**Kick-off memo: folding camera quadcopter**

Our retailers want a step up from toy drones: a folding quadcopter with brushless motors and a camera that the pilot can tilt from the ground. The buyers are beginners who fly at home and in the garden, in dry weather. Plan for 200,000 a year.

What it has to do:

- Weigh no more than 190 g ready to fly, and hover for 10 minutes on a charge.
- Fold, with everything fitted, into our existing carrying case, 175 x 175 x 90 mm inside.
- Turn the camera from level to straight down within 2.5 s.
- Hover hands-off indoors, where there is no satellite signal.
- Take an obstacle sensor that the owner can buy later and fit without tools. It must notice a white wall 0.35 m away on any of the four sides.
- Let the owner change the battery without tools, and only the right way up. The battery charges from any USB-C supply and must pass IEC 62133-2.
- Work with our present 2.4 GHz handset, and with our phone app over Wi-Fi.

It will be treated roughly. It must survive:

- a hard landing: 25 N upward on one foot
- a knock of 8 N sideways on a foot
- a tumble: 20 N sideways on a motor
- a hand that forces an open arm against its stop: 15 N at the motor

Factory cost, packed without the handset, may be 25 dollars at most.

We are a plastics moulder with a hand assembly line, and we buy in motors, cells and camera modules. Two limits are real. Our toolroom builds moulds that open straight, so every side slide must earn its place. The line works with electric screwdrivers and soldering irons, so nothing may need a special machine to close it.

## Design

**What the brief comes down to**

At 165 g, each rotor carries 0.165 x 9.81 / 4 = 0.40 N in hover. The worst structural case is 25 N on a foot 50 mm from the arm's fold axis: 25 x 0.050 = 1.25 N m into the joint. The case sets the folded size, and the cost aim rules out buying anything that a moulding or a few lines of software can do.

**Decisions**

1. **Rotors of 132 mm, driven directly.** Ideal hover power rises as the rotor shrinks. Rotors of 100 mm would take 1.32 times the power and cut a 10.8 minute hover to 8.2. The 1304 motors are rated at 6 mN m and peak at 10; hover takes about 5 at 165 g, but 5 x 186 / 165 = 5.6 at the estimated 186 g, so their heating has to be tested. With axes 167 x 163 mm apart, neighbouring discs clear each other by 30 mm or more.

2. **One lithium cell, 1,800 mAh.** At about 10 A in hover it lasts 1.8 / 10 = 0.18 h, or 10.8 minutes. A second 32 g cell would take 165 g to 197 g, over the limit. The peak is 4 x 5.5 A for the motors and 0.5 A for the rest, 22.5 A. The cell gives 27 A, the blade plug carries 25 A and the fuse is 30 A.

3. **Arms that fold flat, about vertical axes.** Folded downward, a motor pod would reach 55 mm below an axis that is 35 mm up. That is 20 mm below where the feet stood and makes 100 mm in all; the case allows 90. So the arms swing 133° along the body. Neighbouring rotor axes then stand only 28 mm apart, so rigid propellers laid along the body would run into each other; turned across it, they would meet over the deck and reach 39 + 66 = 105 mm from the centre. So each blade also turns on its own screw. With the blades laid forward and rearward, the craft folds to 157 x 156 x 80 mm.

4. **A fold joint made by the two shells.** A 4.4 mm post on each shell enters the arm's hub, and one screw from below draws the posts together. A separate steel pin would need its own seats and retention. The squeezed O-ring under the hub holds the arm up against five ribs, with about 15 N by estimate, so that it doesn't rock.

5. **A moulded detent.** An acetal leaf drops into one of two notches in the arm's ring, open or folded. It holds an estimated 0.13 N m, which is 3 N at the motor; a rotor's reaction is 0.01 N m at most. The notches lie symmetrically, so one arm mould and one detent mould serve all four corners. This is where the cost aim counts most.

6. **Arms as closed boxes.** The motor leads must be laid in, so the arm is a channel, 16 tapering to 13 mm wide. A cover with the 31 mm leg closes it, held by six pressed pegs and two screws. The upper stubs are shallow, so their side walls are 1.9 mm. Stress there in a hard landing is estimated at 31 MPa; ABS yields at about 42. Filled nylon would be stronger, but it costs more and ABS takes our paint and cement. Forced open, the arm puts 15 x 44 / 7.2 = 92 N on its stop; a 20 N tumble square to the arm puts 122 N there.

7. **Camera under the chin, with its motor on the tilt axis.** A 6 mm gear motor is held in the left trunnion, so it needs no linkage. Even 9 g acting at the housing's face, 9.8 mm out, takes only 0.9 mN m of its 10. A position sensor would add cost; instead the controller times the move, and a clutch slips at either stop.

8. **Obstacle sensor as a turret on the deck.** Separate sensors for the four sides would need four sockets and four sets of leads, and the owner would have to fit each one. The turret's ports are 73 mm up, about 15 mm above the blades. It clicks into a keyed socket, and its three-pin plug mates on the way in. Infrared emitters and receivers share one small board, which also parts their two rooms.

9. **Battery as a drawer from the tail.** Ribs along its upper edges stop it going in upside down. A barb catches a tongue in the belly, which a finger presses down with about 8 N. The cell has 1.1 mm to swell under the lid.

10. **Electronics on one main board above the battery.** It carries the flight processor, inertial sensor, barometer, receiver and four motor drivers. A bought Wi-Fi module serves the nose camera and a flow camera that looks down; flow and barometer hold the hover without satellites.

**Leads across the folds**

Three 0.7 mm leads per motor run inside the arm and rise out of its ring beside the post. They cross the stub in a free span that takes the fold, then pass a grommet that keeps the pull off the board. Lamps, tilt motor and video module plug in; motor and battery leads are soldered from above.

**Making**

- Shells, nose, tray, button, arms, covers, cheeks, camera housing, turret and battery case: moulded ABS, mostly 1.1 to 1.4 mm thick, drafted, with bosses along the draw. The upper shell and nose are painted.
- Turret shell: one slide, for the port that looks rearward.
- Blades: moulded plain PA6, because filled nylon won't run into their thin edges.
- Lenses, light pipe and turret window: moulded PC. Camera face: moulded acrylic.
- Detents: moulded acetal.
- Blade screws: cold headed, thread rolled, hardened.
- Boards: FR4, etched and reflowed.
- Bought: motors, tilt motor, cell, camera, flow and video modules, connectors, switch, O-rings, grommets, small screws.

**Assembly**

1. Close the camera round its module and gear motor, add the cheeks and screw them under the lower shell.
2. Fit flow camera, video module, button and battery plug; then the nose with its lamps, the tray, detents and O-rings.
3. Screw each motor into its arm, lay the leads, press on the cover and screw it.
4. Set the arms on their posts, clip in the grommets, screw down the main board, solder and plug the leads.
5. Lower the upper shell and drive eight screws from below.
6. Screw on the blades by their hand; click in the turret; slide in the battery.

For service, a blade comes off with one screw. Those eight screws open the body; an arm's three leads must then be unsoldered.

**Check against the brief**

The model doesn't yet have the changes called for below: it still has the heavier mouldings and the 1,800 mAh cell.

- 190 g: to be weighed. The budget is 165 g, but the pieces add up to an estimated 186 g, which leaves little.
- 10 minutes: not met at the estimated weight; 10.8 by calculation at 165 g, to an empty cell. At 186 g it could fall to 10.8 / (186 / 165)^1.5 = 9.0, a miss. Ten minutes allow 165 x (10.8 / 10)^(2/3) = 173.7 g, but that runs the cell flat. So at least 12.3 g must come out of the mouldings before release and a longer cell go in, to land with some charge left; what that costs in strength, stiffness and room has to be worked out.
- Carrying case: met, 157 x 156 x 80 mm.
- Tilt in 2.5 s: met at the motor's rated speed, 90 / 45 = 2 s.
- Hands-off hover, handset and app: provided for, to be tested.
- Sensor fitted without tools: met. Wall at 0.35 m: to be tested; the estimate is 0.43 m or more.
- Battery change, right way up: met. USB-C: met with supplies that give 1 A, as the socket's CC resistors call up 5 V; for ports that give only 0.5 A, the charger must be made to cut its draw. IEC 62133-2: to be tested, as the battery board's heavy-current path rests on calculation alone.
- Landing, foot, motor and stop loads: to be tested on first mouldings, once the stop's stress under 122 N is worked out.
- Dry weather: met; the vents are open and nothing is sealed against rain.
- 200,000 a year: not shown. Moulding and heading suit it, but cavities, press time and line hours have to be worked out; the blades alone come to 1.6 million.
- Straight moulds: met, with one slide, for the turret's port that looks rearward. Dummy eyes on the tail's corners would undercut the upper shell's mould by about 0.2 mm and sense nothing, so the tail has only the two on its deck. Hand tools: to be tested, as the arm covers' pegs must go home by hand.
- 25 dollars: not costed; parts, moulding and labour must be priced before release. ABS, shared arm and detent moulds, a single cell and timed tilt serve it.

Weak spots that stay open:

- On its stub, an arm is estimated to sway at 90 Hz and bend at 100 Hz. The rotors hover at 6,900 / 60 = 115 Hz and cross both as they slow, so this needs an early trial; if the craft shakes, the rotors must be balanced more finely, as slightly stiffer arms and stubs would only bring both nearer to 115 Hz.
- Full lift is estimated at 1.9 times the budgeted weight on a full cell and only 1.5 times at 3.5 V. At 186 g these fall to 1.7 and 1.3, one more reason to lighten the mouldings.
- The stubs are part of the shells, so the folded body stays 110 mm wide.

design.py (build123d, millimetres) builds the pieces and their assembly, and ends with product, the parts list, where each made piece names the folder of its shop programs. Its other words: bodies: what moves as one, the first standing still; joins: how the copies of a body hold; joints: a tree, each at 0 in the pose drawn; after: joints that move first; holds_by: the pair that keeps a setting, or hand, or load; stops: copies that meet at the end of a range; followers: pushed along until they touch; cables: drawn only; order: each copy with the way it comes from, and how far; show: about six seconds of the product at work; comes_out: pulls right out; bends: pressed aside as the other moves; limbs: a latch, tab or flap that bends as part of its piece; yearly: how many are made in a year; spec: the ratings, loads, sizes and flows of such a product; drives: what moves each axis; tools: tool points with their payload; balances: it walks, flies, swims or balances. Part 1 of 3:

FILE: design.py
"""Folding brushless camera quadcopter. The nose points to -y, the craft's left side is +x."""
import functools
import math

from build123d import *


# ---- skeleton
MOTOR_X, MOTOR_Y = 83.5, 81.5            # rotor axes
ARM, SWEEP, FOLD = 44, 33, 133           # fold axis to rotor axis; angle from x when open; folding angle
PIVOT_X = MOTOR_X - ARM * math.cos(math.radians(SWEEP))
PIVOT_Y = MOTOR_Y - ARM * math.sin(math.radians(SWEEP))
TILT_Y, TILT_Z, TILT = -65.5, 22.7, 90   # camera axis; its travel
STOW, BLADE_STOW = 64, 84                # folded: the blades' heading from x, and their swing
BLADE_SWING = (-113, 124)                # until the two blades meet
BLADE_R = 4.6                            # rotor axis to blade pivot
# corner: side in x, side in y, angle of the rotor, +1 if it turns anticlockwise from above
CORNERS = {"front left": (1, -1, 72, 1), "front right": (-1, -1, 137.5, -1), "rear left": (1, 1, 138.5, -1), "rear right": (-1, 1, 44, 1)}

# ---- mouldings and their screws
DECK_WALL, WALL, THIN, DRAFT = 1.4, 1.2, 1.1, 1   # upper shell and the stubs' floors; other shells; small mouldings; degrees
SPLIT = 39.6                             # seam of the two shells
SCREW_D, PILOT, CLEAR, BOSS, SINK = 1.7, 1.4, 1.9, 3.6, 3.7   # thread-forming screw, its holes, boss and counterbore
HEAD_D, HEAD_H = 3.2, 1.4
SHORT, LONG, LONGEST, PIVOT_SCREW_L, MOTOR_SCREW_L = 5, 6, 12, 10, 4    # lengths of screws
LEAD_IN = 0.8                            # chamfer where the user puts battery and turret in

# ---- hull: half outlines (x, y, z, corner radius) from nose to tail, one for each crease
FORE = [[(11.5, -73.5, SPLIT, 3), (21.5, -66, SPLIT, 6), (26.6, -62.4, SPLIT, 2), (28.9, -36, SPLIT, 60), (30.3, -22, SPLIT, 6), (17, -3.5, SPLIT, 0)],
        [(14.2, -78, 43.2, 3), (25, -68, 42.6, 8), (26.45, -62.4, 42.6, 2), (28.8, -36, 43, 60), (30.2, -22.1, 43, 6), (17, -3.7, 43, 0)],
        [(14.2, -79.8, 49.3, 3), (24.4, -69.6, 49.4, 8), (26.1, -62.4, 49.6, 2), (28.6, -36, 50.8, 60), (30, -22.4, 51.3, 6), (17, -4, 49.5, 0)],
        [(13.4, -78.6, 55, 3), (20.6, -68.6, 55, 8), (23, -62.4, 55, 2), (26.2, -36, 55, 60), (27.6, -23.6, 55, 6), (15, -6.5, 55, 0)]]
FORE_TOP = [(-83, 48), (-79.5, 50), (-75.5, 51.3), (-70, 51.9), (-62, 52.1), (-48, 52.4), (-28, 52.6), (-15, 52.1), (0, 50.4)]
SPINE = [[(19.8, -64, SPLIT, 0), (20.2, -30, SPLIT, 60), (20, -7, SPLIT, 60), (20.1, 32, SPLIT, 25), (23.6, 46.5, SPLIT, 3), (18.6, 55, SPLIT, 2)],
         [(19.7, -64, 40.6, 0), (20.1, -30, 40.6, 60), (19.9, -7, 40.6, 60), (19.9, 32, 44, 25), (23.4, 46.5, 43.8, 3), (18.4, 54.8, 43.6, 2)],
         [(17, -64, 56, 0), (17.3, -30, 56, 60), (15.3, -7, 56, 60), (12.4, 33, 56, 25), (13.6, 46, 56, 3), (11.6, 51, 56, 2)]]
DECK = [(-68, 50.8), (-60, 52.3), (-46, 53.5), (-30, 54.1), (-15, 54), (0, 53.3), (15, 52.3), (30, 51.2), (42, 50), (58, 48.1)]
NOSE_SEAM = [(24.2, -61.2, 2), (14.5, -71.4, 8)]
RAMP = [(-56.4, 29.4, 50.9), (-36.6, 30, 46)]         # from a front stub up to the shoulder: y, x of its foot, height at x = 25
BELLY_Z, BILGE_Z, BELLY_FRONT = 22.5, 25.5, -48.6
FLOOR = BELLY_Z + WALL
SHOULDER_Z, CHIN_Z = 30, 38.2
CARD_SLOT, BILGE_PAD = (17.6, 22, 1.3, 5.5), (16.5, 19.5, 17, 25)     # x and y, from and to
BELLY_VENT_W, BELLY_VENT_L, BELLY_VENT_PITCH = 1.6, 7, 4
PACK_VENTS, FRONT_VENTS = (-6, 8), (-33, 3)                           # first y and count
RAIL_X, RAIL_RAMP, SIDE_RIBS, LEAD_SLOT = (11.6, 12.8), (42, 47), (-1, 10, 21), (-5, 5, -54.5, -51.1)

# ---- deck details
GRILLE_Y, GRILLE_X, GRILLE_SLOTS, GRILLE_PITCH = (-63, -58, -53.3), (12.4, 14.4), 11, 2.4
CHANNEL_X, CHANNEL = 7.2, [(20, 52), (57, 47)]      # trough in the rear deck: half width, floor
VENT_Y, VENT_SLOTS, VENT_PITCH = (28, 30.2, 35.5, 38), 6, 2.4
GILLS, GILL_W, GILL_DEPTH = [(20.4, 44.6, 16.3), (26.4, 44.9, 16.2)], 3.6, 0.45   # front edge, height of the lower end, x of the upper
ROOT_BLEND = [(31.6, 19.9), (37, 21.1), (45.5, 23)]   # from the flank onto a rear stub: y, and x of the flank there
EYE_X, EYE_Y, EYE_Z, EYE_D = 13, 48, 51.4, 7          # dummy sensors on the tail
PLINTH_X, PLINTH_Y, PLINTH_Z, BACKREST_Y, BACKREST_Z = 10.3, (-21, 7.5), 58, (-2.8, 0), 60.7
SOCKET_Z, LEDGE_Z, SLIT_Z = 47.8, 53.4, 57            # lower edge of the turret's socket, its seat, and the root of its catches
TURRET_KEY = (-2.2, -0.8)                             # a rib on the socket's left side lets the turret in one way only

# ---- stubs, in the frame of an arm: x out along it from the fold axis, y toward the side that it folds to
STUB_R, STUB_ROOT, STUB_LEN = 8.5, 9.5, 40
STUB_TOP, STUB_BOTTOM, CHEEK_Z = 43.3, 28.5, 31.4
CHEEK_WALL = 1.9                                      # the shallow upper cheek's sides take a hard landing
PANEL_RIM, PANEL_DEPTH, PANEL_ROOTS = 1.4, 0.6, [(30, 31.8), (26.2, 22.2)]
POST_D, HUB_D, POST_END = 4.4, 6.6, 35.7              # the posts of the two cheeks meet inside the arm's hub
PIVOT_PLAY, O_RING, SQUEEZE = 0.2, (4.5, 1), 0.2      # a greased O-ring under the hub holds the arm up against its seats with about 15 N
THRUST_SEATS = (-100, -50, 0, 50, 100)                # ribs under the upper cheek, degrees
STOP_X = 1                                            # step in the arm's side: the open stop
PIVOT_SEAT = 29.9                                     # under the pivot screw's head
SHELL_SCREWS, SHELL_SEAT = [(24.6, -27), (26.5, 44.4)], 34.5
DETENT_Y, DETENT_ROOT, DETENT_HOOK, DETENT_Z = -4.8, -14.5, -20, (32.2, 38.8)   # the heel's inner face; the leaf's root, end and edges
DETENT_T, DETENT_TIP, DETENT_PRELOAD = 2.15, (-5.2, -6.1), 0.35     # thickness at the root, faces at the nose; 3 N at the pod fold the open arm
DETENT_LAND = 0.25                                    # the leaf's blunt end, which clears the stub's wall while the nose rides on the ring
NOTCH_AT, NOTCH_HALF, NOTCH_DEPTH = 180 + FOLD / 2, 7.5, 0.8   # in the arm's ring, degrees
GROMMET_AT, GROMMET_D, GROMMET_L, WEB = (-18, 1, 39.1), (1.5, 3, 4.6), 3.4, 1.35   # bore, groove and flanges; the web that holds it

# ---- arm
RING_R, ARM_Z, ARM_HALF = 6.3, (31.6, 39.4), (7.9, 6.5)
ROOT_T, ROOT_END = 2, 15                              # the top plate is thicker toward the hub
POD_R, POD_Z, POD_MOUTH = 11, (31, 44.4, 46), 8.9
POD_FLOOR, POD_SLOT_R, POD_SLOT_HALF = 2, 7.9, 20     # the motor's floor, and its three slots for leads and air
POD_RIBS, CUP_R, CUP_Z = (0, 120, 240), POD_R - THIN - 0.2, 36.4   # the cover's cup stands in the pod between these ribs
ARM_VENTS, ARM_VENT_Y = (19.1, 23.9, 28.7), 4.4
COVER_SCREWS, COVER_SEAT = (12, 28), 33.1
COVER_PEGS, PEG_D, PEG_H = [(7.5, 5.2), (16, 4.85), (32.6, 4.15)], 1.7, 2.6   # pressed into hexagonal sockets, they lock cover and channel into a box
WIRE_R, WIRE_SLOT, WIRE_ANGLES = 4.2, (112, 152), (114, 132, 150)   # where the motor's leads rise out of the ring
LEG_TOP, LEG_FOOT = (3.4, 10.8, 4.2), (3.8, 7.9, 3.2)  # inner and outer radius, half width; the inner face has draft
LEG_CORE, LEG_SOLE = ((4.5, 8.2, 3), (4.9, 6.9, 2.1)), 1.5   # its hollow at top and bottom

# ---- motor, size 1304: nine slots, twelve magnets
MOTOR_Z, MOTOR_BASE_R, BELL_R, BELL_Z = 40.1, 6.2, 8, (42.6, 49.4, 50.7)
BELL_SEAM = 48.9                                      # between the bell's cap and its ring
STATOR_R, STATOR_Z, SLOTS, POLES = 6.5, (43.1, 47.1), 9, 12
MOTOR_AMPS = 5.5                                      # the most that a driver gives it
MOTOR_PCD, MOTOR_HOLES, MOTOR_SCREW, MOTOR_HEAD = 9, (60, 180, 300), 1.6, (4, 1.2)
SHAFT_D, BEARING_D, BEARING_H, BEARING_Z = 1.5, 4, 2, (40.3, 46.1)   # 681X bearings

# ---- blade: sections (distance from the pivot, leading y, leading z, trailing y, trailing z, thickness)
BLADE = [(1.8, 2.2, 54.1, -2.2, 53.5, 1.7), (4.8, 3.6, 54.7, -4.2, 52.8, 1.5), (8, 5.4, 55.4, -8.3, 52.1, 1.3), (12, 6.7, 56, -9.4, 51.9, 1.2),
         (17, 7.3, 56.4, -9.2, 52.2, 1.2), (25, 7.2, 56.8, -8.3, 53.1, 1.1), (35, 6.7, 57.1, -7.1, 54, 1.0), (44.5, 6, 57.3, -5.8, 54.9, 0.9),
         (53, 5.1, 57.5, -4.6, 55.7, 0.9), (58.5, 4.3, 57.6, -3.9, 56.2, 0.9), (61.5, 3, 57.5, -3.4, 56.5, 0.9)]
BLADE_HUB, BLADE_Z, BLADE_PLAY, CAMBER = 6.3, (50.8, 54.8), 0.2, 0.035
SHOULDER_D, SHOULDER_L, BLADE_THREAD, BLADE_THREAD_L, RELIEF = 3, 4.2, 2, 2.7, 0.4
BLADE_HEAD_D, BLADE_HEAD_H = 5.2, 1.2

# ---- nose
LAMP_WINDOW, LAMP_END = [(15.4, 44.1, 1.5), (29, 42.9, 0), (29, 49.8, 0), (19.5, 49.5, 10), (13.8, 48.6, 0.5)], -64.4
LAMP_Y, LAMP_X, LAMP_Z = -65, 18.5, (42.2, 49)        # the lamp board's back, its lamps, its edges
NOSE_SCREW_X, NOSE_SCREW_Z = 8, 45.6
PIPE_Z, PIPE_D, PIPE_FRONT = 44.6, 2.8, -80.4
PIPE_COLLAR, PIPE_GAP, LUG_T = -75.5, 1.2, 1.4

# ---- camera
CAM_X, CAM_H, CAM_Y = 10, 8.5, (-75.3, -59)           # half width, half height, face and back
LENS_Z, LENS_D, SMALL_LENS = 19.6, 6, (2.4, 26.9)
CAM_SCREWS = [(7.2, 17.3), (-7.2, 28.1)]
FACE = [(9.2, 15, 1), (9.2, 30.4, 1.5), (-4.2, 30.4, 1), (-7.9, 18.4, 1.5), (-5.6, 15, 1.5)]
RIBBON_W, RIBBON_Z = 7, 17.4                          # the slot for its ribbon
TRUNNION_D, GEAR_D, GEAR_X, GEAR_SHAFT = 8.2, 6, (-3.9, 15.1), 2
CHEEK_STEPS = [(10.3, 13, 8), (13, 15.3, 7.3), (15.3, 17.2, 5.4)]    # from, to, radius
BRACKET_X, BRACKET_Z, BRACKET_BACK = 16.7, 18.5, -49.5
BRACKET_SCREW, FLANGE_T, TENON_Y = (20, -57.5), 2, (-54, -52)
STOP_R, STOP_HALF = 5.6, 1                                      # the lug that ends the tilt at both ends

# ---- turret
HEAD_X, HEAD_Y, HEAD_Z, HEAD_FACET, BEZEL_Y = 9.7, (-19.5, 5), (66.5, 80), 1.7, -15.3
NECK_X, NECK_Y, NECK_FACET, TURRET_SPLIT = 7.7, (-18, 2.5), 0.8, -6.4
BEAM_Y, BEAM_Z, BEAM_D = -4.8, 73.2, 4
SNOUT_D, BEAM_LENS_D, GATE_FLAT = 4.6, 2.7, 0.25      # the front emitter's tube in the middle of the window, and its lens
THROAT_D, MOUTH_D = 4.2, 1.1                          # the tube's rear end at the board's edge, and its mouth before the emitter
TURRET_SCREWS, IR_Z, IR_Y = [(-13, 62), (-2.5, 62)], 72.8, (-13.2, 3.7)
SEPTUM = (BEAM_Z - 0.55, BEAM_Z + 0.55)               # parts each port into the emitter's opening and the receiver's
HEADER_Y, HEADER_PITCH, HEADER_H, HEADER_PIN, FLOAT = -14.3, 2.54, 5, (0.64, 3), 0.3   # the turret's plug floats in its neck and mates with a socket strip
HEADER_X, HEADER_WAIST, SHELF_Z = 4.1, 0.8, (LEDGE_Z + 0.2, LEDGE_Z + 2.2)   # half its length and its waist, and the fork that holds it
IR_LEDGES = [(IR_Y[0] + 0.2, IR_Y[0] + 2.8), (IR_Y[1] - 2.4, HEAD_Y[1] - 0.7)]

# ---- inside
PACK_X, PACK_Y, PACK_Z, GRIP = 16.4, (-13, 57), (23.9, 38.2), 4.5
KEY_X, KEY_Z = 17.6, 35.6                              # ribs along the battery's upper edges: upside down it doesn't enter
CELL, CELL_Y, RIB_X = (30, 48, 11), 1.3, (10.6, 11.7)  # 113048 pouch cell, 1,800 mAh; it has a tenth of its thickness to swell under the lid
BARB_X, BARB_Y, BARB = 4, (50, 55.3), 1.2              # under the battery's tail
LATCH_X, LATCH_Y, LATCH_T, LATCH_DIP = 9, (41.5, 62.5), 2.5, 5.3   # the tongue in the belly that catches it by 1; a finger presses it down with 8 N, by these degrees
PLUG_X, PLUG_Z, BULKHEAD = 6, (29.8, 34.8), 1.8        # blade connector of the battery, and the wall that holds it
PACK_RIM, PACK_BOARD_Y, PACK_BOARD_Z = PACK_Z[1] - THIN, (-11.7, 0.3), 29
USB_X, USB_Y, USB_Z, USB_MOUTH = 4.8, 50.8, (26.3, 31.3), (8.34, 2.56, 6.2)   # the charging socket's neck, back and body; its mouth is USB-C
TRAY_Z, TRAY_END, TRAY_SCREWS = 38.4, 54.4, [(13.5, -18.5), (19.7, 45)]
TRAY_HOLES_Y, TRAY_HOLES, TRAY_HOLE_D = 21, (7.5, 11, 3, 5), 4.8   # lightening holes: middle; pitches and counts; size
BOARD_X, BOARD_Y, BOARD_Z, BOARD_T = 16, (-47, 25), 42.6, 1.0
LAMP_BOARD_X, IR_BOARD_X, PACK_BOARD_X = 21.5, 8.4, 15
BOARD_SCREWS, SMALL_BOARD_T = [(13.2, -44), (13.2, 22)], 0.8
DRIVER_Y, PHASE_X, PHASE_PITCH = (-34.7, 13), 14.4, 3.9   # the motor drivers' middles and the pads of their leads
BATTERY_PADS, ANTENNA_PAD = (6.2, -23.3), (14.4, -2.2)
SOCKETS = {"tilt": (-7.6, -43.6), "lamps": (-1.1, -43.6), "video": (6.5, -43.6)}
IR_SOCKET, SOCKET_H = (0, -5.2), 2.9
CELL_PADS, THERMISTOR_PADS, CHARGE_PADS, BLADE_PIN_X = (3, -3.9), [(12.6, -1.2), (13.9, -1.2)], [(12.6, -3), (13.9, -3)], 3
BUTTON_Y, BUTTON_D, SWITCH_H, SWITCH_TRAVEL, BUTTON_STROKE = -27, 7, 1.5, 0.3, 0.6
FLOW_Y, MODULE, VIDEO_Z, VIDEO_SCREW_X = -40, 8, 29.2, 8.3
RIBBON_SOCKETS, RIBBON_SOCKET_H = (-4.6, 5.9), 3.4      # on the video module; they open upward


# ======================================================================== modelling aids
def slope(length, draft=DRAFT):
    return abs(length) * math.tan(math.radians(draft))


def polar(r, angle):
    return r * math.cos(math.radians(angle)), r * math.sin(math.radians(angle))


def both(half):
    """A whole outline, anticlockwise, from its +x half."""
    return [*half, *((-p[0], *p[1:]) for p in reversed(half))]


def rect(x0, x1, y0, y1, r=0):
    return [(x1, y0, r), (x1, y1, r), (x0, y1, r), (x0, y0, r)]


def level(points, z):
    return [(p[0], p[1], z, p[-1]) for p in points]


def inset(points, by):
    """An anticlockwise outline drawn in on all sides; corner radii follow."""
    out = []
    for a, p, b in zip(points[-1:] + points, points, points[1:] + points[:1]):
        u, v = Vector(p[0] - a[0], p[1] - a[1]).normalized(), Vector(b[0] - p[0], b[1] - p[1]).normalized()
        move = Vector(-u.Y - v.Y, u.X + v.X) * (by / (1 + u.dot(v)))
        radius = p[-1] and max(p[-1] - math.copysign(1, u.cross(v).Z) * by, 0.2)
        out.append((p[0] + move.X, p[1] + move.Y, *p[2:-1], radius))
    return out


def outline(points):
    """A closed wire through (x, y, z, corner radius)."""
    at, corners, edges = [Vector(p[:3]) for p in points], [], []
    for a, p, b, (*_, r) in zip(at[-1:] + at, at, at[1:] + at[:1], points):
        u, v = (a - p).normalized(), (b - p).normalized()
        back = r / math.tan(math.radians(u.get_angle(v)) / 2)
        corners.append((p + u * back, p + v * back, u))
    for (start, end, u), (following, _, _) in zip(corners, corners[1:] + corners[:1]):
        if (end - start).length > 1e-6:
            edges.append(Edge.make_tangent_arc(start, -u, end))
        edges.append(Edge.make_line(end, following))
    return Wire(edges)


def skin(rings, on=Plane.XY):
    """A solid lofted from outline to outline."""
    return Solid.make_loft([on * outline(r) for r in rings], ruled=True)


def prism(points, z0, z1, draft=DRAFT, on=Plane.XY):
    """An outline (x, y, corner radius) extruded from z0 to z1; it narrows by the draft."""
    if not draft:
        return Solid.extrude(on * Face(outline(level(points, z0))), on.z_dir * (z1 - z0))
    return skin([level(points, z0), level(inset(points, slope(z1 - z0, draft)), z1)], on)


def peg(x, y, z0, z1, d, draft=DRAFT, on=Plane.XY):
    """A boss, pin or hole that is d across at z0 and narrows toward z1."""
    base = Plane(on.from_local_coords((x, y, z0)), on.x_dir, on.z_dir * math.copysign(1, z1 - z0))
    if not draft:
        return Solid.make_cylinder(d / 2, abs(z1 - z0), base)
    return Solid.make_cone(d / 2, d / 2 - slope(z1 - z0, draft), abs(z1 - z0), base)


def turned(profile, on=Plane.XY):
    """A profile (radius, height) revolved about the plane's normal."""
    return on * Solid.revolve(Face(Wire.make_polygon([(r, 0, z) for r, z in profile])), 360, Axis.Z)


def sky(profile, lower=0):
    """All that lies above a curved top line (y, z), right across the craft."""
    line = [Vector(-60, y, z - lower) for y, z in profile]
    ends = [line[-1], Vector(-60, line[-1].Y, 70), Vector(-60, line[0].Y, 70), line[0]]
    return Solid.extrude(Face(Wire([Edge.make_spline(line), *(Edge.make_line(a, b) for a, b in zip(ends, ends[1:]))])), (120, 0, 0))


def sides(*shapes):
    return [s for shape in shapes for s in (shape, shape.mirror(Plane.YZ))]


def pairs(points):
    return [(s * p[0], *p[1:]) for p in points for s in (1, -1)]


def arm_place(sx, sy):
    x, y = polar(1, SWEEP)
    return Location((sx * PIVOT_X, sy * PIVOT_Y, 0), (0, 0, math.degrees(math.atan2(sy * y, sx * x))))


def at_stubs(*shapes, ends=(-1, 1)):
    """Features drawn in an arm's frame, set at the front and rear stubs of both sides."""
    front = [arm_place(1, -1) * s for s in shapes]
    return sides(*(s if end < 0 else s.mirror(Plane.XZ) for end in ends for s in front))


FRONT, SIDE = Plane.XZ, Plane.YZ     # sketch planes: (x, z) with heights along -y, and (y, z) with heights along +x


# ======================================================================== body
def stub_plan(wall=0):
    """A stub from above: straight sides and a round end about the fold axis."""
    tip = STUB_R - (STUB_ROOT - STUB_R) * STUB_R / STUB_LEN
    return inset([(STUB_R, -tip, STUB_R - 0.2), (STUB_R, tip, STUB_R - 0.2), (-STUB_LEN, STUB_ROOT, 0), (-STUB_LEN, -STUB_ROOT, 0)], wall)


def crowned(block, top, wall, radius):
    """A hull block cut down to its curved top, with a blend along the edge outside."""
    with BuildPart() as hull:
        add(block)
        add(sky(top, wall), mode=Mode.SUBTRACT)
        if not wall:
            fillet(hull.faces().filter_by(GeomType.EXTRUSION)[0].edges(), radius)
    return hull.part.solid()


@functools.cache
def fore_body(wall=0):
    """Nose and shoulders; with a wall, the room inside them."""
    rings = [inset(both(r), wall * lean) for r, lean in zip(FORE, (1.25, 1.25, 1.2, 1.2))]
    if wall:
        rings[:2] = [level(rings[0], SPLIT - 1), level(rings[0], SPLIT + wall * 0.45), [(x, y, z + wall * 0.5, r) for x, y, z, r in rings[1]]]
    return crowned(skin(rings), FORE_TOP, wall, 1.2)


@functools.cache
def spine(wall=0):
    """Deck and sloping flanks, from the grille to the tail."""
    rings = [inset(both(r), wall * lean) for r, lean in zip(SPINE, (1, 1.2, 1.4))]
    if wall:
        rings.insert(0, level(rings[0], SPLIT - 1))
    return crowned(skin(rings), DECK, wall, 1)


def upper_cheek(wall=0):
    with BuildPart() as cheek:
        add(prism(stub_plan(wall * CHEEK_WALL / WALL), SPLIT - bool(wall), STUB_TOP - wall - bool(wall) * (PANEL_DEPTH + 0.05)))
        if not wall:
            fillet(cheek.faces().sort_by(Axis.Z)[-1].edges(), 0.7)
    return cheek.part.solid()


def deck_dips(wall=0):
    """The grille's scoop and the tail's trough; with a wall, the skin that lies under them."""
    front, low, rear = GRILLE_Y
    scoop = [(front - 2 - wall, 53.1 - wall, 0), (low + wall * 0.3, 49.8 - wall * 1.3, 0), (low + 1.8 + wall * 0.9, 52.2 - wall * 1.1, 4),
             (rear + 1.5 + wall, 53.5 - wall * 1.1, 0), (rear + 1.5 + wall, 57, 0), (front - 2 - wall, 57, 0)]
    plan = both([(GRILLE_X[0], front - 1, 1), (GRILLE_X[1], rear + 0.2, 1.2)])
    bed = rect(-CHANNEL_X - wall * 0.2, CHANNEL_X + wall * 0.2, CHANNEL[0][0] - 4, 62)
    fall = (CHANNEL[1][1] - CHANNEL[0][1]) / (CHANNEL[1][0] - CHANNEL[0][0])
    floor = lambda y: CHANNEL[0][1] + fall * (y - CHANNEL[0][0]) - wall * 1.15
    trough = [[(x + math.copysign(up * 2.2, x), y, floor(y) + up, 0) for x, y, _ in bed] for up in (0, 3.2)]
    return [prism(scoop, -20, 20, 0, SIDE) & prism(inset(plan, -wall * 1.1), 47.3, 56, -3), skin(trough)]


def ahead_of_seam(draft=0, reach=29.5):
    return prism(both([(reach, -100, 0), (reach, NOSE_SEAM[0][1], 0), *NOSE_SEAM]), SPLIT, 70, -draft)


def nose_zone(draft=0, reach=29.5):
    """What belongs to the nose cap: all ahead of its seam, and the rim that tucks under."""
    return ahead_of_seam(draft, reach).fuse(prism(rect(1 - reach, reach - 1, -99, NOSE_SEAM[0][1] - 0.05), SPLIT - 15, LAMP_Z[0] + 2, 0))


@functools.cache
def upper_room(wall=DECK_WALL):
    with BuildPart() as room:
        add([fore_body(wall), spine(wall)])
        add(deck_dips(wall), mode=Mode.SUBTRACT)
        add(at_stubs(upper_cheek(wall * WALL / DECK_WALL)))
    return room.part.solid()


def neck_plan(play=0):
    return rect(-NECK_X - play, NECK_X + play, NECK_Y[0] - play, NECK_Y[1] + play, 0.6)


def turret_socket():
    """The opening in the plinth, with a chamfer on the plinth and on the backrest; a ledge at each end seats the neck."""
    through = rect(-NECK_X - 0.12, NECK_X + 0.12, NECK_Y[0] + 1.5, NECK_Y[1] - 1.5, 0.4)
    ahead = rect(-NECK_X - 0.1, NECK_X + 0.1, NECK_Y[0] - 0.1, BACKREST_Y[0] - 0.6, 0.6)
    leads = [prism(plan, top - LEAD_IN - 0.1, top + 0.3, -45) for plan, top in ((ahead, PLINTH_Z), (neck_plan(0.1), BACKREST_Z))]
    return [prism(neck_plan(0.15), LEDGE_Z, BACKREST_Z + 1, -0.6), prism(through, SOCKET_Z - 0.5, LEDGE_Z + 0.5, -0.6), *leads]


def gill(y, low, x):
    """A shallow recess in the sloping flank."""
    return (prism(rect(x, 24, y, y + GILL_W, 0.7), low - 1, 56, -0.6) & prism(rect(y - 0.2, y + GILL_W + 0.2, low, 58, 1), 10, 26, 0, SIDE)) - spine(GILL_DEPTH)


def deck_slots():
    front, low, rear = GRILLE_Y
    # the slots are narrow, so that the bars between them fill
    grille = [prism(rect(x - 0.5, x + 0.5, low + 0.3, rear - 0.3), 47.5, 56, 0)
              for x in ((k - (GRILLE_SLOTS - 1) / 2) * GRILLE_PITCH for k in range(GRILLE_SLOTS))]
    vents = [prism(rect(x - 0.5, x + 0.5, *VENT_Y[1:3], 0.4), 47.5, 53, -0.6) for x in ((k - (VENT_SLOTS - 1) / 2) * VENT_PITCH for k in range(VENT_SLOTS))]
    return grille + vents


def stub_panel(outer, inner):
    """The sunk panel of a stub; toward the hull it ends on a line from x = outer to x = inner."""
    panel = arm_place(1, -1) * prism(stub_plan(PANEL_RIM), STUB_TOP - PANEL_DEPTH, STUB_TOP + 0.5, -20)
    return panel & prism([(outer, -62, 0), (70, -70, 0), (70, -25, 0), (inner, -28, 0)], STUB_TOP - 1, STUB_TOP + 1, -20)


def backrest_core():
    return prism(rect(-PLINTH_X + 1.6, PLINTH_X - 1.6, NECK_Y[1] + 1.5, PLINTH_Y[1] - 1.3, 0.5), 50, BACKREST_Z - WALL)


def eye_cores():
    return [peg(x, y, 46, EYE_Z - 1.7, EYE_D - 2.6) for x, y in pairs([(EYE_X, EYE_Y)])]


@functools.cache
def make_upper_shell():
    plinth = rect(-PLINTH_X, PLINTH_X, *PLINTH_Y, 1.5)
    flare = lambda by: [(x + by * math.copysign(1, x), y + (by / 8 if by > 0 else by) * math.copysign(1, y), r) for x, y, r in plinth]
    r = EYE_D / 2
    eye = turned([(0, 46.5), (r + 0.2, 46.5), (r, EYE_Z - 1.2), (r - 0.4, EYE_Z - 0.8), (r - 0.9, EYE_Z - 0.8), (r - 1.1, EYE_Z), (1.3, EYE_Z),
                  (1, EYE_Z - 0.6), (0, EYE_Z - 0.6)])
    with BuildPart() as shell:
        # skin
        add([fore_body(), spine()])
        add(deck_dips(), mode=Mode.SUBTRACT)
        add(at_stubs(upper_cheek()))
        add(sides(skin([[(25, y, SPLIT, 0), (x, y, SPLIT, 0), (x, y + lean * (STUB_TOP - 0.3 - SPLIT), STUB_TOP - 0.3, 0), (25, y + lean * (z - SPLIT), z, 0)]
                        for (y, x, z), lean in zip(RAMP, (0.02, -0.02))])))
        add(skin([level(flare(by), z) for by, z in ((4, 52.4), (1.6, 54.1), (0.6, 55.4), (0.15, PLINTH_Z - 0.7), (-0.1, PLINTH_Z - 0.2), (-0.5, PLINTH_Z))]))
        add(skin([level(inset(rect(-PLINTH_X + 0.1, PLINTH_X - 0.1, BACKREST_Y[end], PLINTH_Y[1] - 0.1, 1.4), by), z)
                  for end, by, z in ((0, 0, 55), (0, 0.1, PLINTH_Z - 0.3), (1, 0.2, BACKREST_Z - 0.7), (1, 0.9, BACKREST_Z))]))
        add(sides(skin([[(x - 1.2, y, STUB_TOP - 0.1, 0), (x + 2.6, y, STUB_TOP - 0.1, 0), (x + 0.3, y, STUB_TOP + 0.6, 3), (x - 1.5, y, STUB_TOP + 2.7, 0)]
                        for y, x in ROOT_BLEND])))
        add(sides(Pos(EYE_X, EYE_Y) * eye))
        add(upper_room(), mode=Mode.SUBTRACT)
        add([backrest_core(), *eye_cores(), nose_zone(0.6)], mode=Mode.SUBTRACT)
        # sunk panels on the stubs, gills in the flanks, vents
        add(sides(stub_panel(*PANEL_ROOTS[0]), stub_panel(*PANEL_ROOTS[1]).mirror(Plane.XZ)), mode=Mode.SUBTRACT)
        add(sides(*(gill(*place) for place in GILLS)), mode=Mode.SUBTRACT)
        add(prism([(VENT_Y[0] - 2, 51.7, 0), (VENT_Y[3], 49.1, 0), (VENT_Y[3] + 0.6, 52, 0)], -6.9, 6.9, 0, SIDE), mode=Mode.SUBTRACT)
        add(deck_slots(), mode=Mode.SUBTRACT)
        # the turret's socket
        add(prism(inset(neck_plan(), -1.65), 54, SOCKET_Z, 0.6))
        add(turret_socket(), mode=Mode.SUBTRACT)
        add(prism(rect(NECK_X - 0.9, NECK_X + 0.8, *TURRET_KEY), SLIT_Z - 0.3, SOCKET_Z, -0.6))
        # the pivots' upper posts and thrust seats, the pegs that keep the detents down, and screw bosses
        ceiling, r = STUB_TOP - WALL, POST_D / 2
        post = turned([(0, POST_END), (r - 0.4, POST_END), (r - 0.04, POST_END + 0.35), (r, SPLIT), (HUB_D / 2 - 0.25, SPLIT), (HUB_D / 2 - 0.2, ceiling),
                       (0, ceiling)])
        seats = [Rot(0, 0, angle) * prism(rect(RING_R - 1, STUB_R - 0.7, -0.6, 0.6), ceiling, SPLIT) for angle in THRUST_SEATS]
        add(at_stubs(post, *seats, peg(DETENT_HOOK + 2.5, DETENT_Y - 0.8, ceiling, DETENT_Z[1] + 0.2, 2)))
        add(at_stubs(peg(0, 0, POST_END, ceiling - 0.6, PILOT, 0.6)), mode=Mode.SUBTRACT)
        # a rib ties the front bosses to the shoulders and backs the main board over the power switch
        x, back = SHELL_SCREWS[0][0], BOARD_Z + BOARD_T + 0.05
        rib = both([(3, back, 0), (4.5, back + 2, 0), (x - 5, back + 2, 0), (x - 1.5, SPLIT + 0.3, 0), (x + 4.4, SPLIT + 0.3, 0), (x + 4, 51.6, 0),
                    (16.8, 52.2, 0), (16.3, 53.4, 0)])
        ends = [(x, 0.48), (x + 1.2, 0.65), (30, 0.65)]      # it is thicker from the boss outward
        plan = both([*((at, BUTTON_Y - half, 0) for at, half in ends), *((at, BUTTON_Y + half, 0) for at, half in ends[::-1])])
        add(prism(rib, -BUTTON_Y - 1, -BUTTON_Y + 1, 0, FRONT) & prism(plan, SPLIT, 54, -0.6))
        for (x, y), top in zip(SHELL_SCREWS, (52.2, ceiling)):
            add(sides(peg(x, y, SHELL_SEAT + WALL, top, BOSS, -0.6)))
            add(sides(peg(x, y, SHELL_SEAT + WALL, min(top - 0.5, 43), PILOT, 0.6)), mode=Mode.SUBTRACT)
    return shell.part


def lamp_window(play=0):
    return prism(inset(LAMP_WINDOW, -play), -LAMP_END, 84, -0.6, FRONT)


@functools.cache
def make_nose_cap():
    board = -LAMP_Y + SMALL_BOARD_T
    with BuildPart() as cap:
        add(fore_body())
        add(peg(0, PIPE_Z, 76.4, -PIPE_FRONT, PIPE_D + 2.3, 2, FRONT))
        add(fore_body(WALL), mode=Mode.SUBTRACT)
        add(nose_zone(), mode=Mode.INTERSECT)
        add(prism([(-82, SPLIT + 0.3, 0), (-82, SPLIT - 1, 0), (-58, SPLIT - 1, 0), (-58, SPLIT, 0)], -35, 35, 0, SIDE), mode=Mode.SUBTRACT)
        # bosses for the lamp board and the chin's lugs
        add([*sides(peg(NOSE_SCREW_X, NOSE_SCREW_Z, board, 78, BOSS, -0.6, FRONT)), peg(0, PIPE_Z, -PIPE_COLLAR, 77.8, PIPE_D + 2, -2, FRONT)])
        add(sides(peg(NOSE_SCREW_X, NOSE_SCREW_Z, board, 76, PILOT, 0.6, FRONT)), mode=Mode.SUBTRACT)
        add([*sides(lamp_window()), peg(0, PIPE_Z, 74, 82, PIPE_D + 0.2, 0, FRONT)], mode=Mode.SUBTRACT)
    return cap.part


@functools.cache
def make_left_lens():
    with BuildPart() as lens:
        add(fore_body() & lamp_window(-0.1))
        add(fore_body(WALL + 0.1), mode=Mode.SUBTRACT)
    return lens.part


def make_right_lens():
    with BuildPart() as lens:
        add(make_left_lens())
        mirror(about=Plane.YZ, mode=Mode.REPLACE)
    return lens.part


def make_light_pipe():
    """Leads the status lamp to the nose; its collar lies behind the cap's wall."""
    r, length = PIPE_D / 2, LAMP_Y - SMALL_BOARD_T - PIPE_GAP - PIPE_FRONT
    collar = length + PIPE_FRONT - PIPE_COLLAR
    with BuildPart() as pipe:
        add(turned([(0, 0), (r - 0.2, 0), (r, collar - 1), (r + 0.5, collar - 1), (r + 0.5, collar), (r + 0.02, collar), (r - 0.03, length - 0.5),
                    (r - 0.6, length), (0, length)]))
    return pipe.part


def belly_plan():
    return both([(SPINE[0][1][0], BELLY_FRONT, 1.5), *((x, y, r) for x, y, _, r in SPINE[0][2:])])


def shoulder_plan():
    return both([(26, BELLY_FRONT + 0.6, 2), *((x, y, r) for x, y, _, r in FORE[0][3:])])


def tub(plan, bilge, bottom, wall):
    """A drafted tub with a chamfered bilge, open at the seam."""
    side, lean = inset(plan, wall), slope(SPLIT - bilge, 1.5)
    rings = [level(side, SPLIT), level(inset(side, lean), bilge + wall * 0.4), level(inset(side, lean + bilge - bottom - wall * 0.6 - 0.2), bottom + wall)]
    return skin([level(side, SPLIT + 1)] * bool(wall) + rings)


def lower_stub(wall=0):
    with BuildPart() as stub:
        add(prism(stub_plan(wall * THIN / WALL), SPLIT + bool(wall), STUB_BOTTOM + wall * DECK_WALL / WALL, 0.6))
        if not wall:
            chamfer(stub.faces().sort_by(Axis.Z)[0].edges(), 0.4)
    return stub.part.solid()


@functools.cache
def lower_room(wall=WALL):
    with BuildPart() as room:
        add([tub(belly_plan(), BILGE_Z, BELLY_Z, wall), tub(shoulder_plan(), SHOULDER_Z + 2, SHOULDER_Z, wall)])
        add(at_stubs(lower_stub(wall)))
    return room.part.solid()


def folded_side(x, out=0):
    """A point on the inner side of the folded arm, x along the arm, in the stub's frame."""
    half = ARM_HALF[0] + (ARM_HALF[1] - ARM_HALF[0]) * (x - STOP_X) / (ARM - POD_R + 2 - STOP_X) + out
    return (*tuple(Vector(x, half).rotate(Axis.Z, FOLD))[:2], 0)


def arm_pocket():
    """The room between the cheeks in which the arm swings; its two ends are the stops."""
    return prism([(STOP_X, -12, 0), (12, -12, 0), (12, 12, 0), folded_side(24), folded_side(2), (STOP_X, -4, 0)], CHEEK_Z, SPLIT + 1, -0.6)


def pack_mouth():
    """The battery's way through the tail, and the wider way for its key ribs."""
    return [prism(rect(-x - 0.2, x + 0.2, y, LATCH_Y[1] + 2), z, SPLIT + 1, -0.6) for x, y, z in ((PACK_X, 48, FLOOR), (KEY_X, PACK_Y[0] + 1, KEY_Z - 0.3))]


def latch_slits():
    """The slits beside the latch's tongue, and its window for the battery's barb."""
    plans = rect(LATCH_X, LATCH_X + 1.6, LATCH_Y[0], LATCH_Y[1] - 3, 0.75), rect(-BARB_X - 0.3, BARB_X + 0.3, BARB_Y[0] - 0.5, BARB_Y[1] + 0.15, 0.25)
    slit, window = (prism(plan, FLOOR + 0.1, FLOOR - LATCH_T - 0.5, -0.6) for plan in plans)
    return [*sides(slit), window]


def card_slot():
    return prism(rect(*CARD_SLOT, 0.3), 21, 27.4, 2)


def belly_vents(x0, x1, first, count):
    rows = (first + k * BELLY_VENT_PITCH for k in range(count))
    return [prism(rect(x0, x1, y - BELLY_VENT_W / 2, y + BELLY_VENT_W / 2, 0.7), BELLY_Z - 1, FLOOR + 0.1, 0) for y in rows]


def module_seat(middle):
    return inset(rect(-MODULE / 2, MODULE / 2, middle - MODULE / 2, middle + MODULE / 2), -0.1)


def detent_heel(start, tight=0):
    """The leaf's hooked heel or, tight on both faces and easy round the hook, its slot."""
    inner, outer, ease = DETENT_Y - tight, DETENT_Y - DETENT_T + tight, 0.1 * bool(tight)
    end, hook, tip = DETENT_HOOK - ease, DETENT_HOOK + 1.1 + ease, DETENT_Y + 0.9 + ease
    return [(start, outer, 0), (start, inner, 0), (hook, inner, 0), (hook, tip, 0), (end, tip, 0), (end, outer, 0)]


def counterbores():
    """Wells for the heads of the shell screws."""
    return [peg(x, y, STUB_BOTTOM - 1, SHELL_SEAT, SINK + 0.2, 0.6) for x, y in pairs(SHELL_SCREWS)] + at_stubs(peg(0, 0, STUB_BOTTOM - 1, PIVOT_SEAT, SINK))

@functools.cache
def make_lower_shell():
    chin = both([*((x, y, r) for x, y, _, r in FORE[0][:3]), (27.4, -52, 0), (24, BELLY_FRONT + 2, 0)])
    deep, low = STUB_BOTTOM + 0.6, BELLY_Z + 0.8
    gx, gy, gz = GROMMET_AT
    outside = prism(rect(0, 30, -50, 60), BELLY_Z, SPLIT - 1, 0) - tub(belly_plan(), BILGE_Z, BELLY_Z, WALL / 2)
    with BuildPart() as shell:
        # skin
        add([tub(belly_plan(), BILGE_Z, BELLY_Z, 0), tub(shoulder_plan(), SHOULDER_Z + 2, SHOULDER_Z, 0)])
        add(at_stubs(lower_stub()))
        add(prism(chin, SPLIT, CHIN_Z, 25))
        add(at_stubs(prism([(-30, -8, 0), (-30, 9, 0), (-STUB_LEN, 9.2, 0), (-STUB_LEN, -8, 0)], STUB_BOTTOM + 0.6, STUB_BOTTOM - 1.1, 8), ends=(1,)))
        add(sides(prism(rect(*BILGE_PAD, 1), BILGE_Z + 0.3, BELLY_Z - 0.6, 5)))
        # the latch's tongue and the pad that it grows from
        add([prism(rect(0.05 - LATCH_X, LATCH_X - 0.05, LATCH_Y[0] - 2, LATCH_Y[1], 2), FLOOR, FLOOR - LATCH_T),
             prism(rect(-PACK_X, PACK_X, LATCH_Y[0] - 12, LATCH_Y[0] + 7, 2), BELLY_Z + 0.1, FLOOR - LATCH_T, 45)])
        add(lower_room(), mode=Mode.SUBTRACT)
        # each stub: the two stops, the grommet's web, a spine, the post that the arm is set on and the detent's slot
        add(at_stubs(prism(rect(STOP_X - 1.5, STOP_X + 0.3, -7.8, -6.6), deep, SPLIT, 0.6),
                     prism([folded_side(2.5, -0.3), folded_side(19.2, -0.3), folded_side(19.9, 1.3), folded_side(2.5, 1.3)], deep, SPLIT - 0.6, 0.6)
                     & lower_stub(0.4),
                     prism(rect(gx - WEB / 2, gx + WEB / 2, DETENT_Y + 0.6, 8.2), SPLIT - 0.1, deep, -0.6),
                     prism(rect(gx, -HUB_D / 2 - 0.2, -WEB / 2, WEB / 2), CHEEK_Z, deep, -0.6)))
        add(at_stubs(arm_pocket()), mode=Mode.SUBTRACT)
        block = [(DETENT_ROOT, -8, 0), (DETENT_ROOT, DETENT_Y + 1.4, 0), (gx, DETENT_Y + 1.4, 0), (gx, DETENT_Y + 2.3, 0),
                 (DETENT_HOOK - 1.4, DETENT_Y + 2.3, 1.2), (DETENT_HOOK - 1.4, -8, 0)]
        r, land = POST_D / 2, ARM_Z[0] - O_RING[1] + SQUEEZE
        post = turned([(0, deep), (r + 1.45, deep), (r + 1.4, land), (r, land), (r - 0.05, POST_END - 0.35), (r - 0.4, POST_END), (0, POST_END)])
        add(at_stubs(post, prism(block, deep, DETENT_Z[1] - 1.6, 0.6)))
        r = GROMMET_D[1] / 2
        seat = prism([(gy + r, gz - r, r - 0.05), (gy + r + 0.04, SPLIT + 1, 0), (gy - r - 0.04, SPLIT + 1, 0), (gy - r, gz - r, r - 0.05)], gx - 1,
                     gx + 1, 0, SIDE)
        add(at_stubs(prism(detent_heel(DETENT_ROOT + 1, 0.025), DETENT_Z[0], SPLIT, -0.6), seat), mode=Mode.SUBTRACT)
        # screw bosses
        add([peg(x, y, SHELL_SEAT + WALL, z, SINK + 2.1, -DRAFT) for (x, y), z in zip(pairs(SHELL_SCREWS), [SHOULDER_Z + 0.6] * 2 + [deep] * 2)])
        add(counterbores(), mode=Mode.SUBTRACT)
        add([peg(x, y, SHELL_SEAT - 1, SHELL_SEAT + 2, CLEAR, 0) for x, y in pairs(SHELL_SCREWS)] + at_stubs(peg(0, 0, PIVOT_SEAT - 1, POST_END + 1, CLEAR, 0)),
            mode=Mode.SUBTRACT)
        for (x, y), top in ((TRAY_SCREWS[0], TRAY_Z), (TRAY_SCREWS[1], TRAY_Z), (BOARD_SCREWS[0], BOARD_Z), ((VIDEO_SCREW_X, FLOW_Y), VIDEO_Z)):
            add(sides(peg(x, y, top, low, BOSS - 0.2, -0.6) - outside))
            add(sides(peg(x, y, top, top - 5.6, PILOT, 0.6)), mode=Mode.SUBTRACT)
        x, y = TRAY_SCREWS[1]
        add(sides(prism(rect(x, x + 3, y - 1.4, y + 1.4), STUB_BOTTOM + DECK_WALL - 0.05, low, -0.6) - outside))      # ties the rear boss to the wall
        # on the chin: lugs for the nose, bosses and mortises for the camera, a slot for its leads
        add(sides(prism(rect(NOSE_SCREW_X - 3, NOSE_SCREW_X + 3, LAMP_Y, LAMP_Y + LUG_T), SPLIT - 0.5, NOSE_SCREW_Z + 2, 0.6),
                  peg(*BRACKET_SCREW, SPLIT - 0.5, SPLIT + 3.6, BOSS)))
        add(sides(lug_notch(), peg(*BRACKET_SCREW, CHIN_Z - 1, SPLIT + 4, PILOT, 0)), mode=Mode.SUBTRACT)
        add([prism(plan, CHIN_Z - 1, SPLIT + 1, 0) for plan in (rect(*LEAD_SLOT, 1), mortise(1), mortise(-1))], mode=Mode.SUBTRACT)
        # battery tunnel: ramped rails, side ribs, and the bulkhead with two hooked ribs that take the push on the plug
        rail = [(PACK_Y[0], low, 0), (RAIL_RAMP[1], low, 0), (RAIL_RAMP[1], FLOOR - 0.05, 0), (RAIL_RAMP[0], PACK_Z[0] - 0.05, 0), (PACK_Y[0], PACK_Z[0] - 0.05, 0)]
        add(sides(prism(rail, *RAIL_X, 0, SIDE)))
        add(sides(*(prism(rect(PACK_X + 0.25, 19.4, y - 0.7, y + 0.7), TRAY_Z, low, -0.6) - outside for y in SIDE_RIBS)))
        add(prism(rect(-TRAY_SCREWS[0][0], TRAY_SCREWS[0][0], PACK_Y[0] - BULKHEAD, PACK_Y[0] - 0.05), low, TRAY_Z, 0.6))
        add(sides(prism(rect(TRAY_SCREWS[0][0] - 0.9, TRAY_SCREWS[0][0] + 0.8, TRAY_SCREWS[0][1] + 1.2, PACK_Y[0] - 0.2), low, TRAY_Z - 1, 0.6)))
        add(prism(rect(-PLUG_X - 0.15, PLUG_X + 0.15, PACK_Y[0] - 3, PACK_Y[0] + 1), PLUG_Z[0], SPLIT, -0.6), mode=Mode.SUBTRACT)
        x, y = PLUG_X + 1.65, PACK_Y[0] - 4.1
        hook = [(x + WALL, y - WALL, 0.6), (x + WALL, PACK_Y[0] - 1, 0), (x, PACK_Y[0] - 1, 0), (x, y, 0), (PLUG_X - 0.7, y, 0), (PLUG_X - 0.7, y - WALL, 0)]
        add(sides(prism(hook, PLUG_Z[1], low, -0.6)))
        add([*pack_mouth(), card_slot()], mode=Mode.SUBTRACT)
        # belly: the flow camera's frame and window, the button's hole, the latch's slits, vents
        frame = module_seat(FLOW_Y)
        add(prism(inset(frame, -1.3), low, FLOOR + 2.8) - prism(frame, FLOOR, FLOOR + 3, -DRAFT))
        holes = [peg(0, FLOW_Y, BELLY_Z - 1, FLOOR + 0.1, LENS_D + 0.3, 0), peg(0, BUTTON_Y, BELLY_Z - 1, FLOOR + 0.1, BUTTON_D + 0.4, 0)]
        holes += latch_slits() + belly_vents(-BELLY_VENT_L, BELLY_VENT_L, *PACK_VENTS) + sides(*belly_vents(BELLY_VENT_L, 2 * BELLY_VENT_L, *FRONT_VENTS))
        add(holes, mode=Mode.SUBTRACT)
    return shell.part


def mortise(side):
    return inset(rect(*sorted((side * CHEEK_STEPS[0][0], side * BRACKET_X)), *TENON_Y), -0.1)


def lug_notch():
    return prism([(NOSE_SCREW_X + CLEAR / 2, NOSE_SCREW_Z - CLEAR / 2, 0.9), (NOSE_SCREW_X + CLEAR / 2 + 0.1, NOSE_SCREW_Z + 3, 0),
                  (NOSE_SCREW_X - CLEAR / 2 - 0.1, NOSE_SCREW_Z + 3, 0), (NOSE_SCREW_X - CLEAR / 2, NOSE_SCREW_Z - CLEAR / 2, 0.9)], -LAMP_Y - 2,
                 -LAMP_Y + 1, 0, FRONT)


def make_detent():
    """A tapered acetal leaf whose 90 degree nose drops into the arm's ring, open and folded. It is drawn unbent, into the ring by its preload."""
    (x0, y0), (x1, y1) = (polar(RING_R, NOTCH_AT + s * NOTCH_HALF) for s in (-1, 1))      # the notch's edges, on which the flanks bear
    rise = (x1 - x0 + y1 - y0) / 2
    x, y, (inner, outer) = x0 + rise, y0 + rise + DETENT_PRELOAD, DETENT_TIP
    tip = x + y - outer - DETENT_LAND
    nose = [(tip, outer, 0), (tip, outer + DETENT_LAND, 0), (x, y, 0.25), (x - y + inner, inner, 0)]
    heel = detent_heel(DETENT_ROOT)
    with BuildPart() as leaf:
        with BuildSketch():
            add(Face(outline(level([*nose, *heel[1:], heel[0]], 0))))
            with Locations((DETENT_ROOT - 1, DETENT_Y - 0.35), (DETENT_HOOK + 2.2, DETENT_Y - 0.35)):      # two ribs, which make the press fit 0.2 tight
                Circle(0.5)
        extrude(amount=(DETENT_Z[1] - DETENT_Z[0]) / 2, both=True)
    return leaf.part


def make_grommet():
    """Slit to clip round a motor's three leads; it grips them, so that the fold doesn't pull at the board."""
    (bore, groove, flange), end, web = (d / 2 for d in GROMMET_D), GROMMET_L / 2, WEB / 2 + 0.03
    half = [(groove, web), (flange, web), (flange, end - 0.3), (flange - 0.3, end), (bore, end)]
    with BuildPart() as grommet:
        add(turned([*half, *((r, -z) for r, z in reversed(half))]))
        Box(flange + 1, 0.1, GROMMET_L, align=(Align.MIN, Align.CENTER, Align.CENTER), mode=Mode.SUBTRACT)
    return grommet.part


def make_tray():
    """Roof of the battery tunnel; it carries the main board's rear end and guides the button."""
    (fx, fy), (rx, ry) = TRAY_SCREWS
    plan = both([(3.2, BUTTON_Y - 3, 2), (3.2, fy - 2.6, 1), (fx + 3, fy - 2.6, 2), (18.4, fy + 6, 3), (18.4, ry - 8, 3), (rx + 2.3, ry - 2.5, 2),
                 (rx + 2.3, ry + 2, 2), (PACK_X, ry + 6.5, 1), (PACK_X, TRAY_END, 0.5)])
    top = TRAY_Z + THIN
    with BuildPart() as tray:
        add(prism(plan, TRAY_Z, top))
        add(sides(peg(*BOARD_SCREWS[1], top - 0.1, BOARD_Z, BOSS + 0.2)))
        add(prism(rect(-PLUG_X + 0.4, PLUG_X - 0.4, PACK_Y[0] - 1.3, PACK_Y[0] - 0.15), TRAY_Z + 0.1, PLUG_Z[1] + 0.2, 0.6))
        add(sides(peg(*BOARD_SCREWS[1], BOARD_Z + 1, TRAY_Z - 1, PILOT, 0)), mode=Mode.SUBTRACT)
        with BuildSketch(Plane.XY.offset(TRAY_Z)):
            with Locations(*pairs(TRAY_SCREWS)):
                Circle(CLEAR / 2)
            with Locations((0, BUTTON_Y)):
                Circle(1.35)
            with Locations((0, TRAY_HOLES_Y)), GridLocations(*TRAY_HOLES):
                Circle(TRAY_HOLE_D / 2)
        extrude(amount=THIN, mode=Mode.SUBTRACT)
    return tray.part


def make_button():
    """Captive in the belly and flush with it, so that a hand doesn't press it. Its stem rests 0.3 short of the switch under the main board."""
    r, face, top = BUTTON_D / 2, BELLY_Z, BOARD_Z - SWITCH_H + SWITCH_TRAVEL - BUTTON_STROKE
    with BuildPart() as button:
        add(turned([(0, face), (r - 0.3, face), (r, face + 0.3), (r, FLOOR), (r + 1, FLOOR), (r + 1, FLOOR + 1), (r - 1.1, FLOOR + 1),
                    (r - 1.2, face + WALL), (1.35, face + WALL), (1.15, top - 0.15), (1, top), (0, top)]))
    return button.part


# ======================================================================== arms, motors, blades
def arm_plan(wall=0):
    end = ARM - POD_R + 2
    return inset([(end + 2, -ARM_HALF[1] + 0.08, 0), (end + 2, ARM_HALF[1] - 0.08, 0), (STOP_X, ARM_HALF[0], 0.3), (STOP_X, -ARM_HALF[0], 0.3)], wall)


def pod_mouth():
    """The motor's well, down to its floor."""
    return peg(ARM, 0, POD_Z[2] + 1, MOTOR_Z, 2 * POD_MOUTH)


def hub_bore(end):
    """One half of the bore, tapered like its post, with a lead-in at that end."""
    r, lead = (POST_D + PIVOT_PLAY) / 2, math.copysign(0.3, end - POST_END)
    return turned([(0, POST_END), (r - 0.04, POST_END), (r, end - lead), (r + 0.2, end), (0, end)])


def notch(angle):
    """A groove in the ring, with the thickening behind it."""
    half = polar(RING_R, NOTCH_HALF)[1]
    groove = prism(rect(RING_R - NOTCH_DEPTH, RING_R + 1, -half, half, 0.4), ARM_Z[0] - 0.1, SPLIT + 0.1, -0.6)
    back = prism(rect(RING_R - NOTCH_DEPTH - 0.8, RING_R - 0.8, -half - 0.6, half + 0.6, 0.3), ARM_Z[1] - THIN + 0.1, ARM_Z[0] + THIN + 0.1, 0.6)
    return Rot(0, 0, angle) * groove, Rot(0, 0, angle) * back


def arm_room(wall=THIN):
    plan = arm_plan(wall)
    plan[:2] = [(ARM - 6, y, r) for _, y, r in plan[:2]]
    pod = peg(ARM, 0, POD_Z[0] - 1, MOTOR_Z - POD_FLOOR + THIN - wall, 2 * (POD_R - wall))
    return [prism(plan, POD_Z[0] - 1, ARM_Z[1] - wall, 0.6), peg(0, 0, POD_Z[0] - 1, ARM_Z[1] - wall, 2 * (RING_R - wall), 0.6), pod]


def cover_pegs():
    return [(x, s * y) for x, y in COVER_PEGS for s in (1, -1)]


@functools.cache
def make_arm():
    under, seat, floor, root = ARM_Z[1] - THIN, ARM_Z[0] + THIN, MOTOR_Z - POD_FLOOR, ARM_Z[1] - ROOT_T
    grooves, backs = zip(notch(NOTCH_AT), notch(-NOTCH_AT))
    with BuildPart() as beam:
        add(prism(arm_plan(), *ARM_Z, 0.6))
        fillet(beam.faces().sort_by(Axis.Z)[-1].edges().filter_by(lambda e: e.length > 20), 0.25)
    with BuildPart() as room:
        add(arm_room())
        add(prism([(-RING_R, root, 0), (ROOT_END - 6, root, 0), (ROOT_END, under + 0.05, 0), (-RING_R, under + 0.05, 0)], -10, 10, 0, FRONT), mode=Mode.SUBTRACT)
    with BuildPart() as arm:
        # channel, ring, and the pod with its chamfered shoulder and rim
        add([beam.part, peg(0, 0, ARM_Z[0], SPLIT, 2 * RING_R, 0.6)])
        add(Pos(ARM, 0) * turned([(0, POD_Z[0]), (POD_R + 0.05, POD_Z[0]), (POD_R - 0.1, POD_Z[1]), (POD_R - 0.8, POD_Z[1] + 1), (POD_MOUTH + 0.95, POD_Z[1] + 1),
                                  (POD_MOUTH + 0.8, POD_Z[2]), (0, POD_Z[2])]))
        add([room.part, pod_mouth()], mode=Mode.SUBTRACT)
        # three ribs under the motor's floor back the cover
        for angle in POD_RIBS:
            rib = prism([(6, floor + 0.1, 0), (POD_R - 2.6, CUP_Z - 0.4, 0), (POD_R - 2.4, seat, 0), (POD_R - 0.6, seat, 0), (POD_R - 0.7, floor + 0.1, 0)],
                        -1, 1, 0, FRONT)
            add(Location((ARM, 0, 0), (0, 0, angle)) * (rib & prism(rect(0, 12, -0.6, 0.6), floor + 0.2, seat, 0.6)))
        with BuildSketch(Plane.XY.offset(floor - 0.01)):
            with Locations((ARM, 0)):
                Circle(2.1)
                with PolarLocations(0, len(MOTOR_HOLES), MOTOR_HOLES[0]):
                    SlotArc(Edge.make_circle(POD_SLOT_R, start_angle=-POD_SLOT_HALF, end_angle=POD_SLOT_HALF), 1.4)
                with PolarLocations(MOTOR_PCD / 2, len(MOTOR_HOLES), MOTOR_HOLES[0]):
                    Circle(MOTOR_SCREW / 2 + 0.1)
            with Locations(*((x, s * ARM_VENT_Y) for x in ARM_VENTS for s in (1, -1))):
                SlotOverall(2.4, 1)
        extrude(amount=POD_FLOOR + 0.1, mode=Mode.SUBTRACT)
        # the hub, a web from the ring to the outer screw, the way out for the leads and the detent's notches
        web = [(0.6 - RING_R, under + 0.1, 0), (0.6 - RING_R, seat + 0.1, 0), (COVER_SCREWS[0] - 6, seat + 0.1, 0), (COVER_SCREWS[0] - 3, COVER_SEAT + 1.3, 0),
               (COVER_SCREWS[1], COVER_SEAT + 1.3, 0), (COVER_SCREWS[1], under + 0.1, 0)]
        add([peg(0, 0, ARM_Z[0], under, HUB_D - 0.1, -0.6), prism(web, -1, 1, 0, FRONT) & prism(rect(-9, ARM, -0.6, 0.6), under + 0.1, seat, 0.6), *backs])
        add([hub_bore(ARM_Z[0]), hub_bore(SPLIT)], mode=Mode.SUBTRACT)
        with BuildSketch(Plane.XY.offset(root - 0.01)):
            for start, end in (WIRE_SLOT, (360 - WIRE_SLOT[1], 360 - WIRE_SLOT[0])):
                SlotArc(Edge.make_circle(WIRE_R, start_angle=start, end_angle=end), 1.5)
        extrude(amount=ROOT_T + 0.5, mode=Mode.SUBTRACT)
        add(grooves, mode=Mode.SUBTRACT)
        # bosses for the cover's screws and sockets for its pegs
        add([*(peg(x, 0, under + 0.1, COVER_SEAT + THIN, BOSS) for x in COVER_SCREWS), *(peg(x, y, under + 0.1, seat, BOSS, 0.6) for x, y in cover_pegs())])
        socket = prism([(*polar((PEG_D - 0.16) / math.sqrt(3), angle), 0) for angle in range(0, 360, 60)], seat, root, 0.6)
        add([*(peg(x, 0, COVER_SEAT + THIN, under + 0.3, PILOT, 0.6) for x in COVER_SCREWS), *(Pos(x, y) * socket for x, y in cover_pegs())], mode=Mode.SUBTRACT)
    return arm.part


def leg_section(inner, outer, half, z):
    return level([(ARM + inner, half, 0.6), (ARM + inner, -half, 0.6), (ARM + outer - 0.5, -half, 0.6), (ARM + outer + 0.4, 0, 1.5 * half),
                  (ARM + outer - 0.5, half, 0.6)], z)


def pod_skirt():
    """What the pod's wall takes from the leg: the leg's shoulder stands under that wall, and its outer face runs on from it."""
    low, high, half = POD_Z[0], ARM_Z[0] + 2, LEG_TOP[2] + 0.01
    return prism(rect(ARM + 7, ARM + POD_R + 2, -half, half), low, high, 0) - peg(ARM, 0, low, high, 2 * CUP_R, 0)


def leg():
    return skin([leg_section(*LEG_TOP, ARM_Z[0] + 0.3), leg_section(*LEG_FOOT, 0)]) - pod_skirt()


def leg_core():
    return skin([leg_section(*LEG_CORE[0], ARM_Z[0] + 2), leg_section(*LEG_CORE[1], LEG_SOLE)])


def cover_wells():
    return [peg(x, 0, ARM_Z[0] - 1, COVER_SEAT, SINK) for x in COVER_SCREWS]
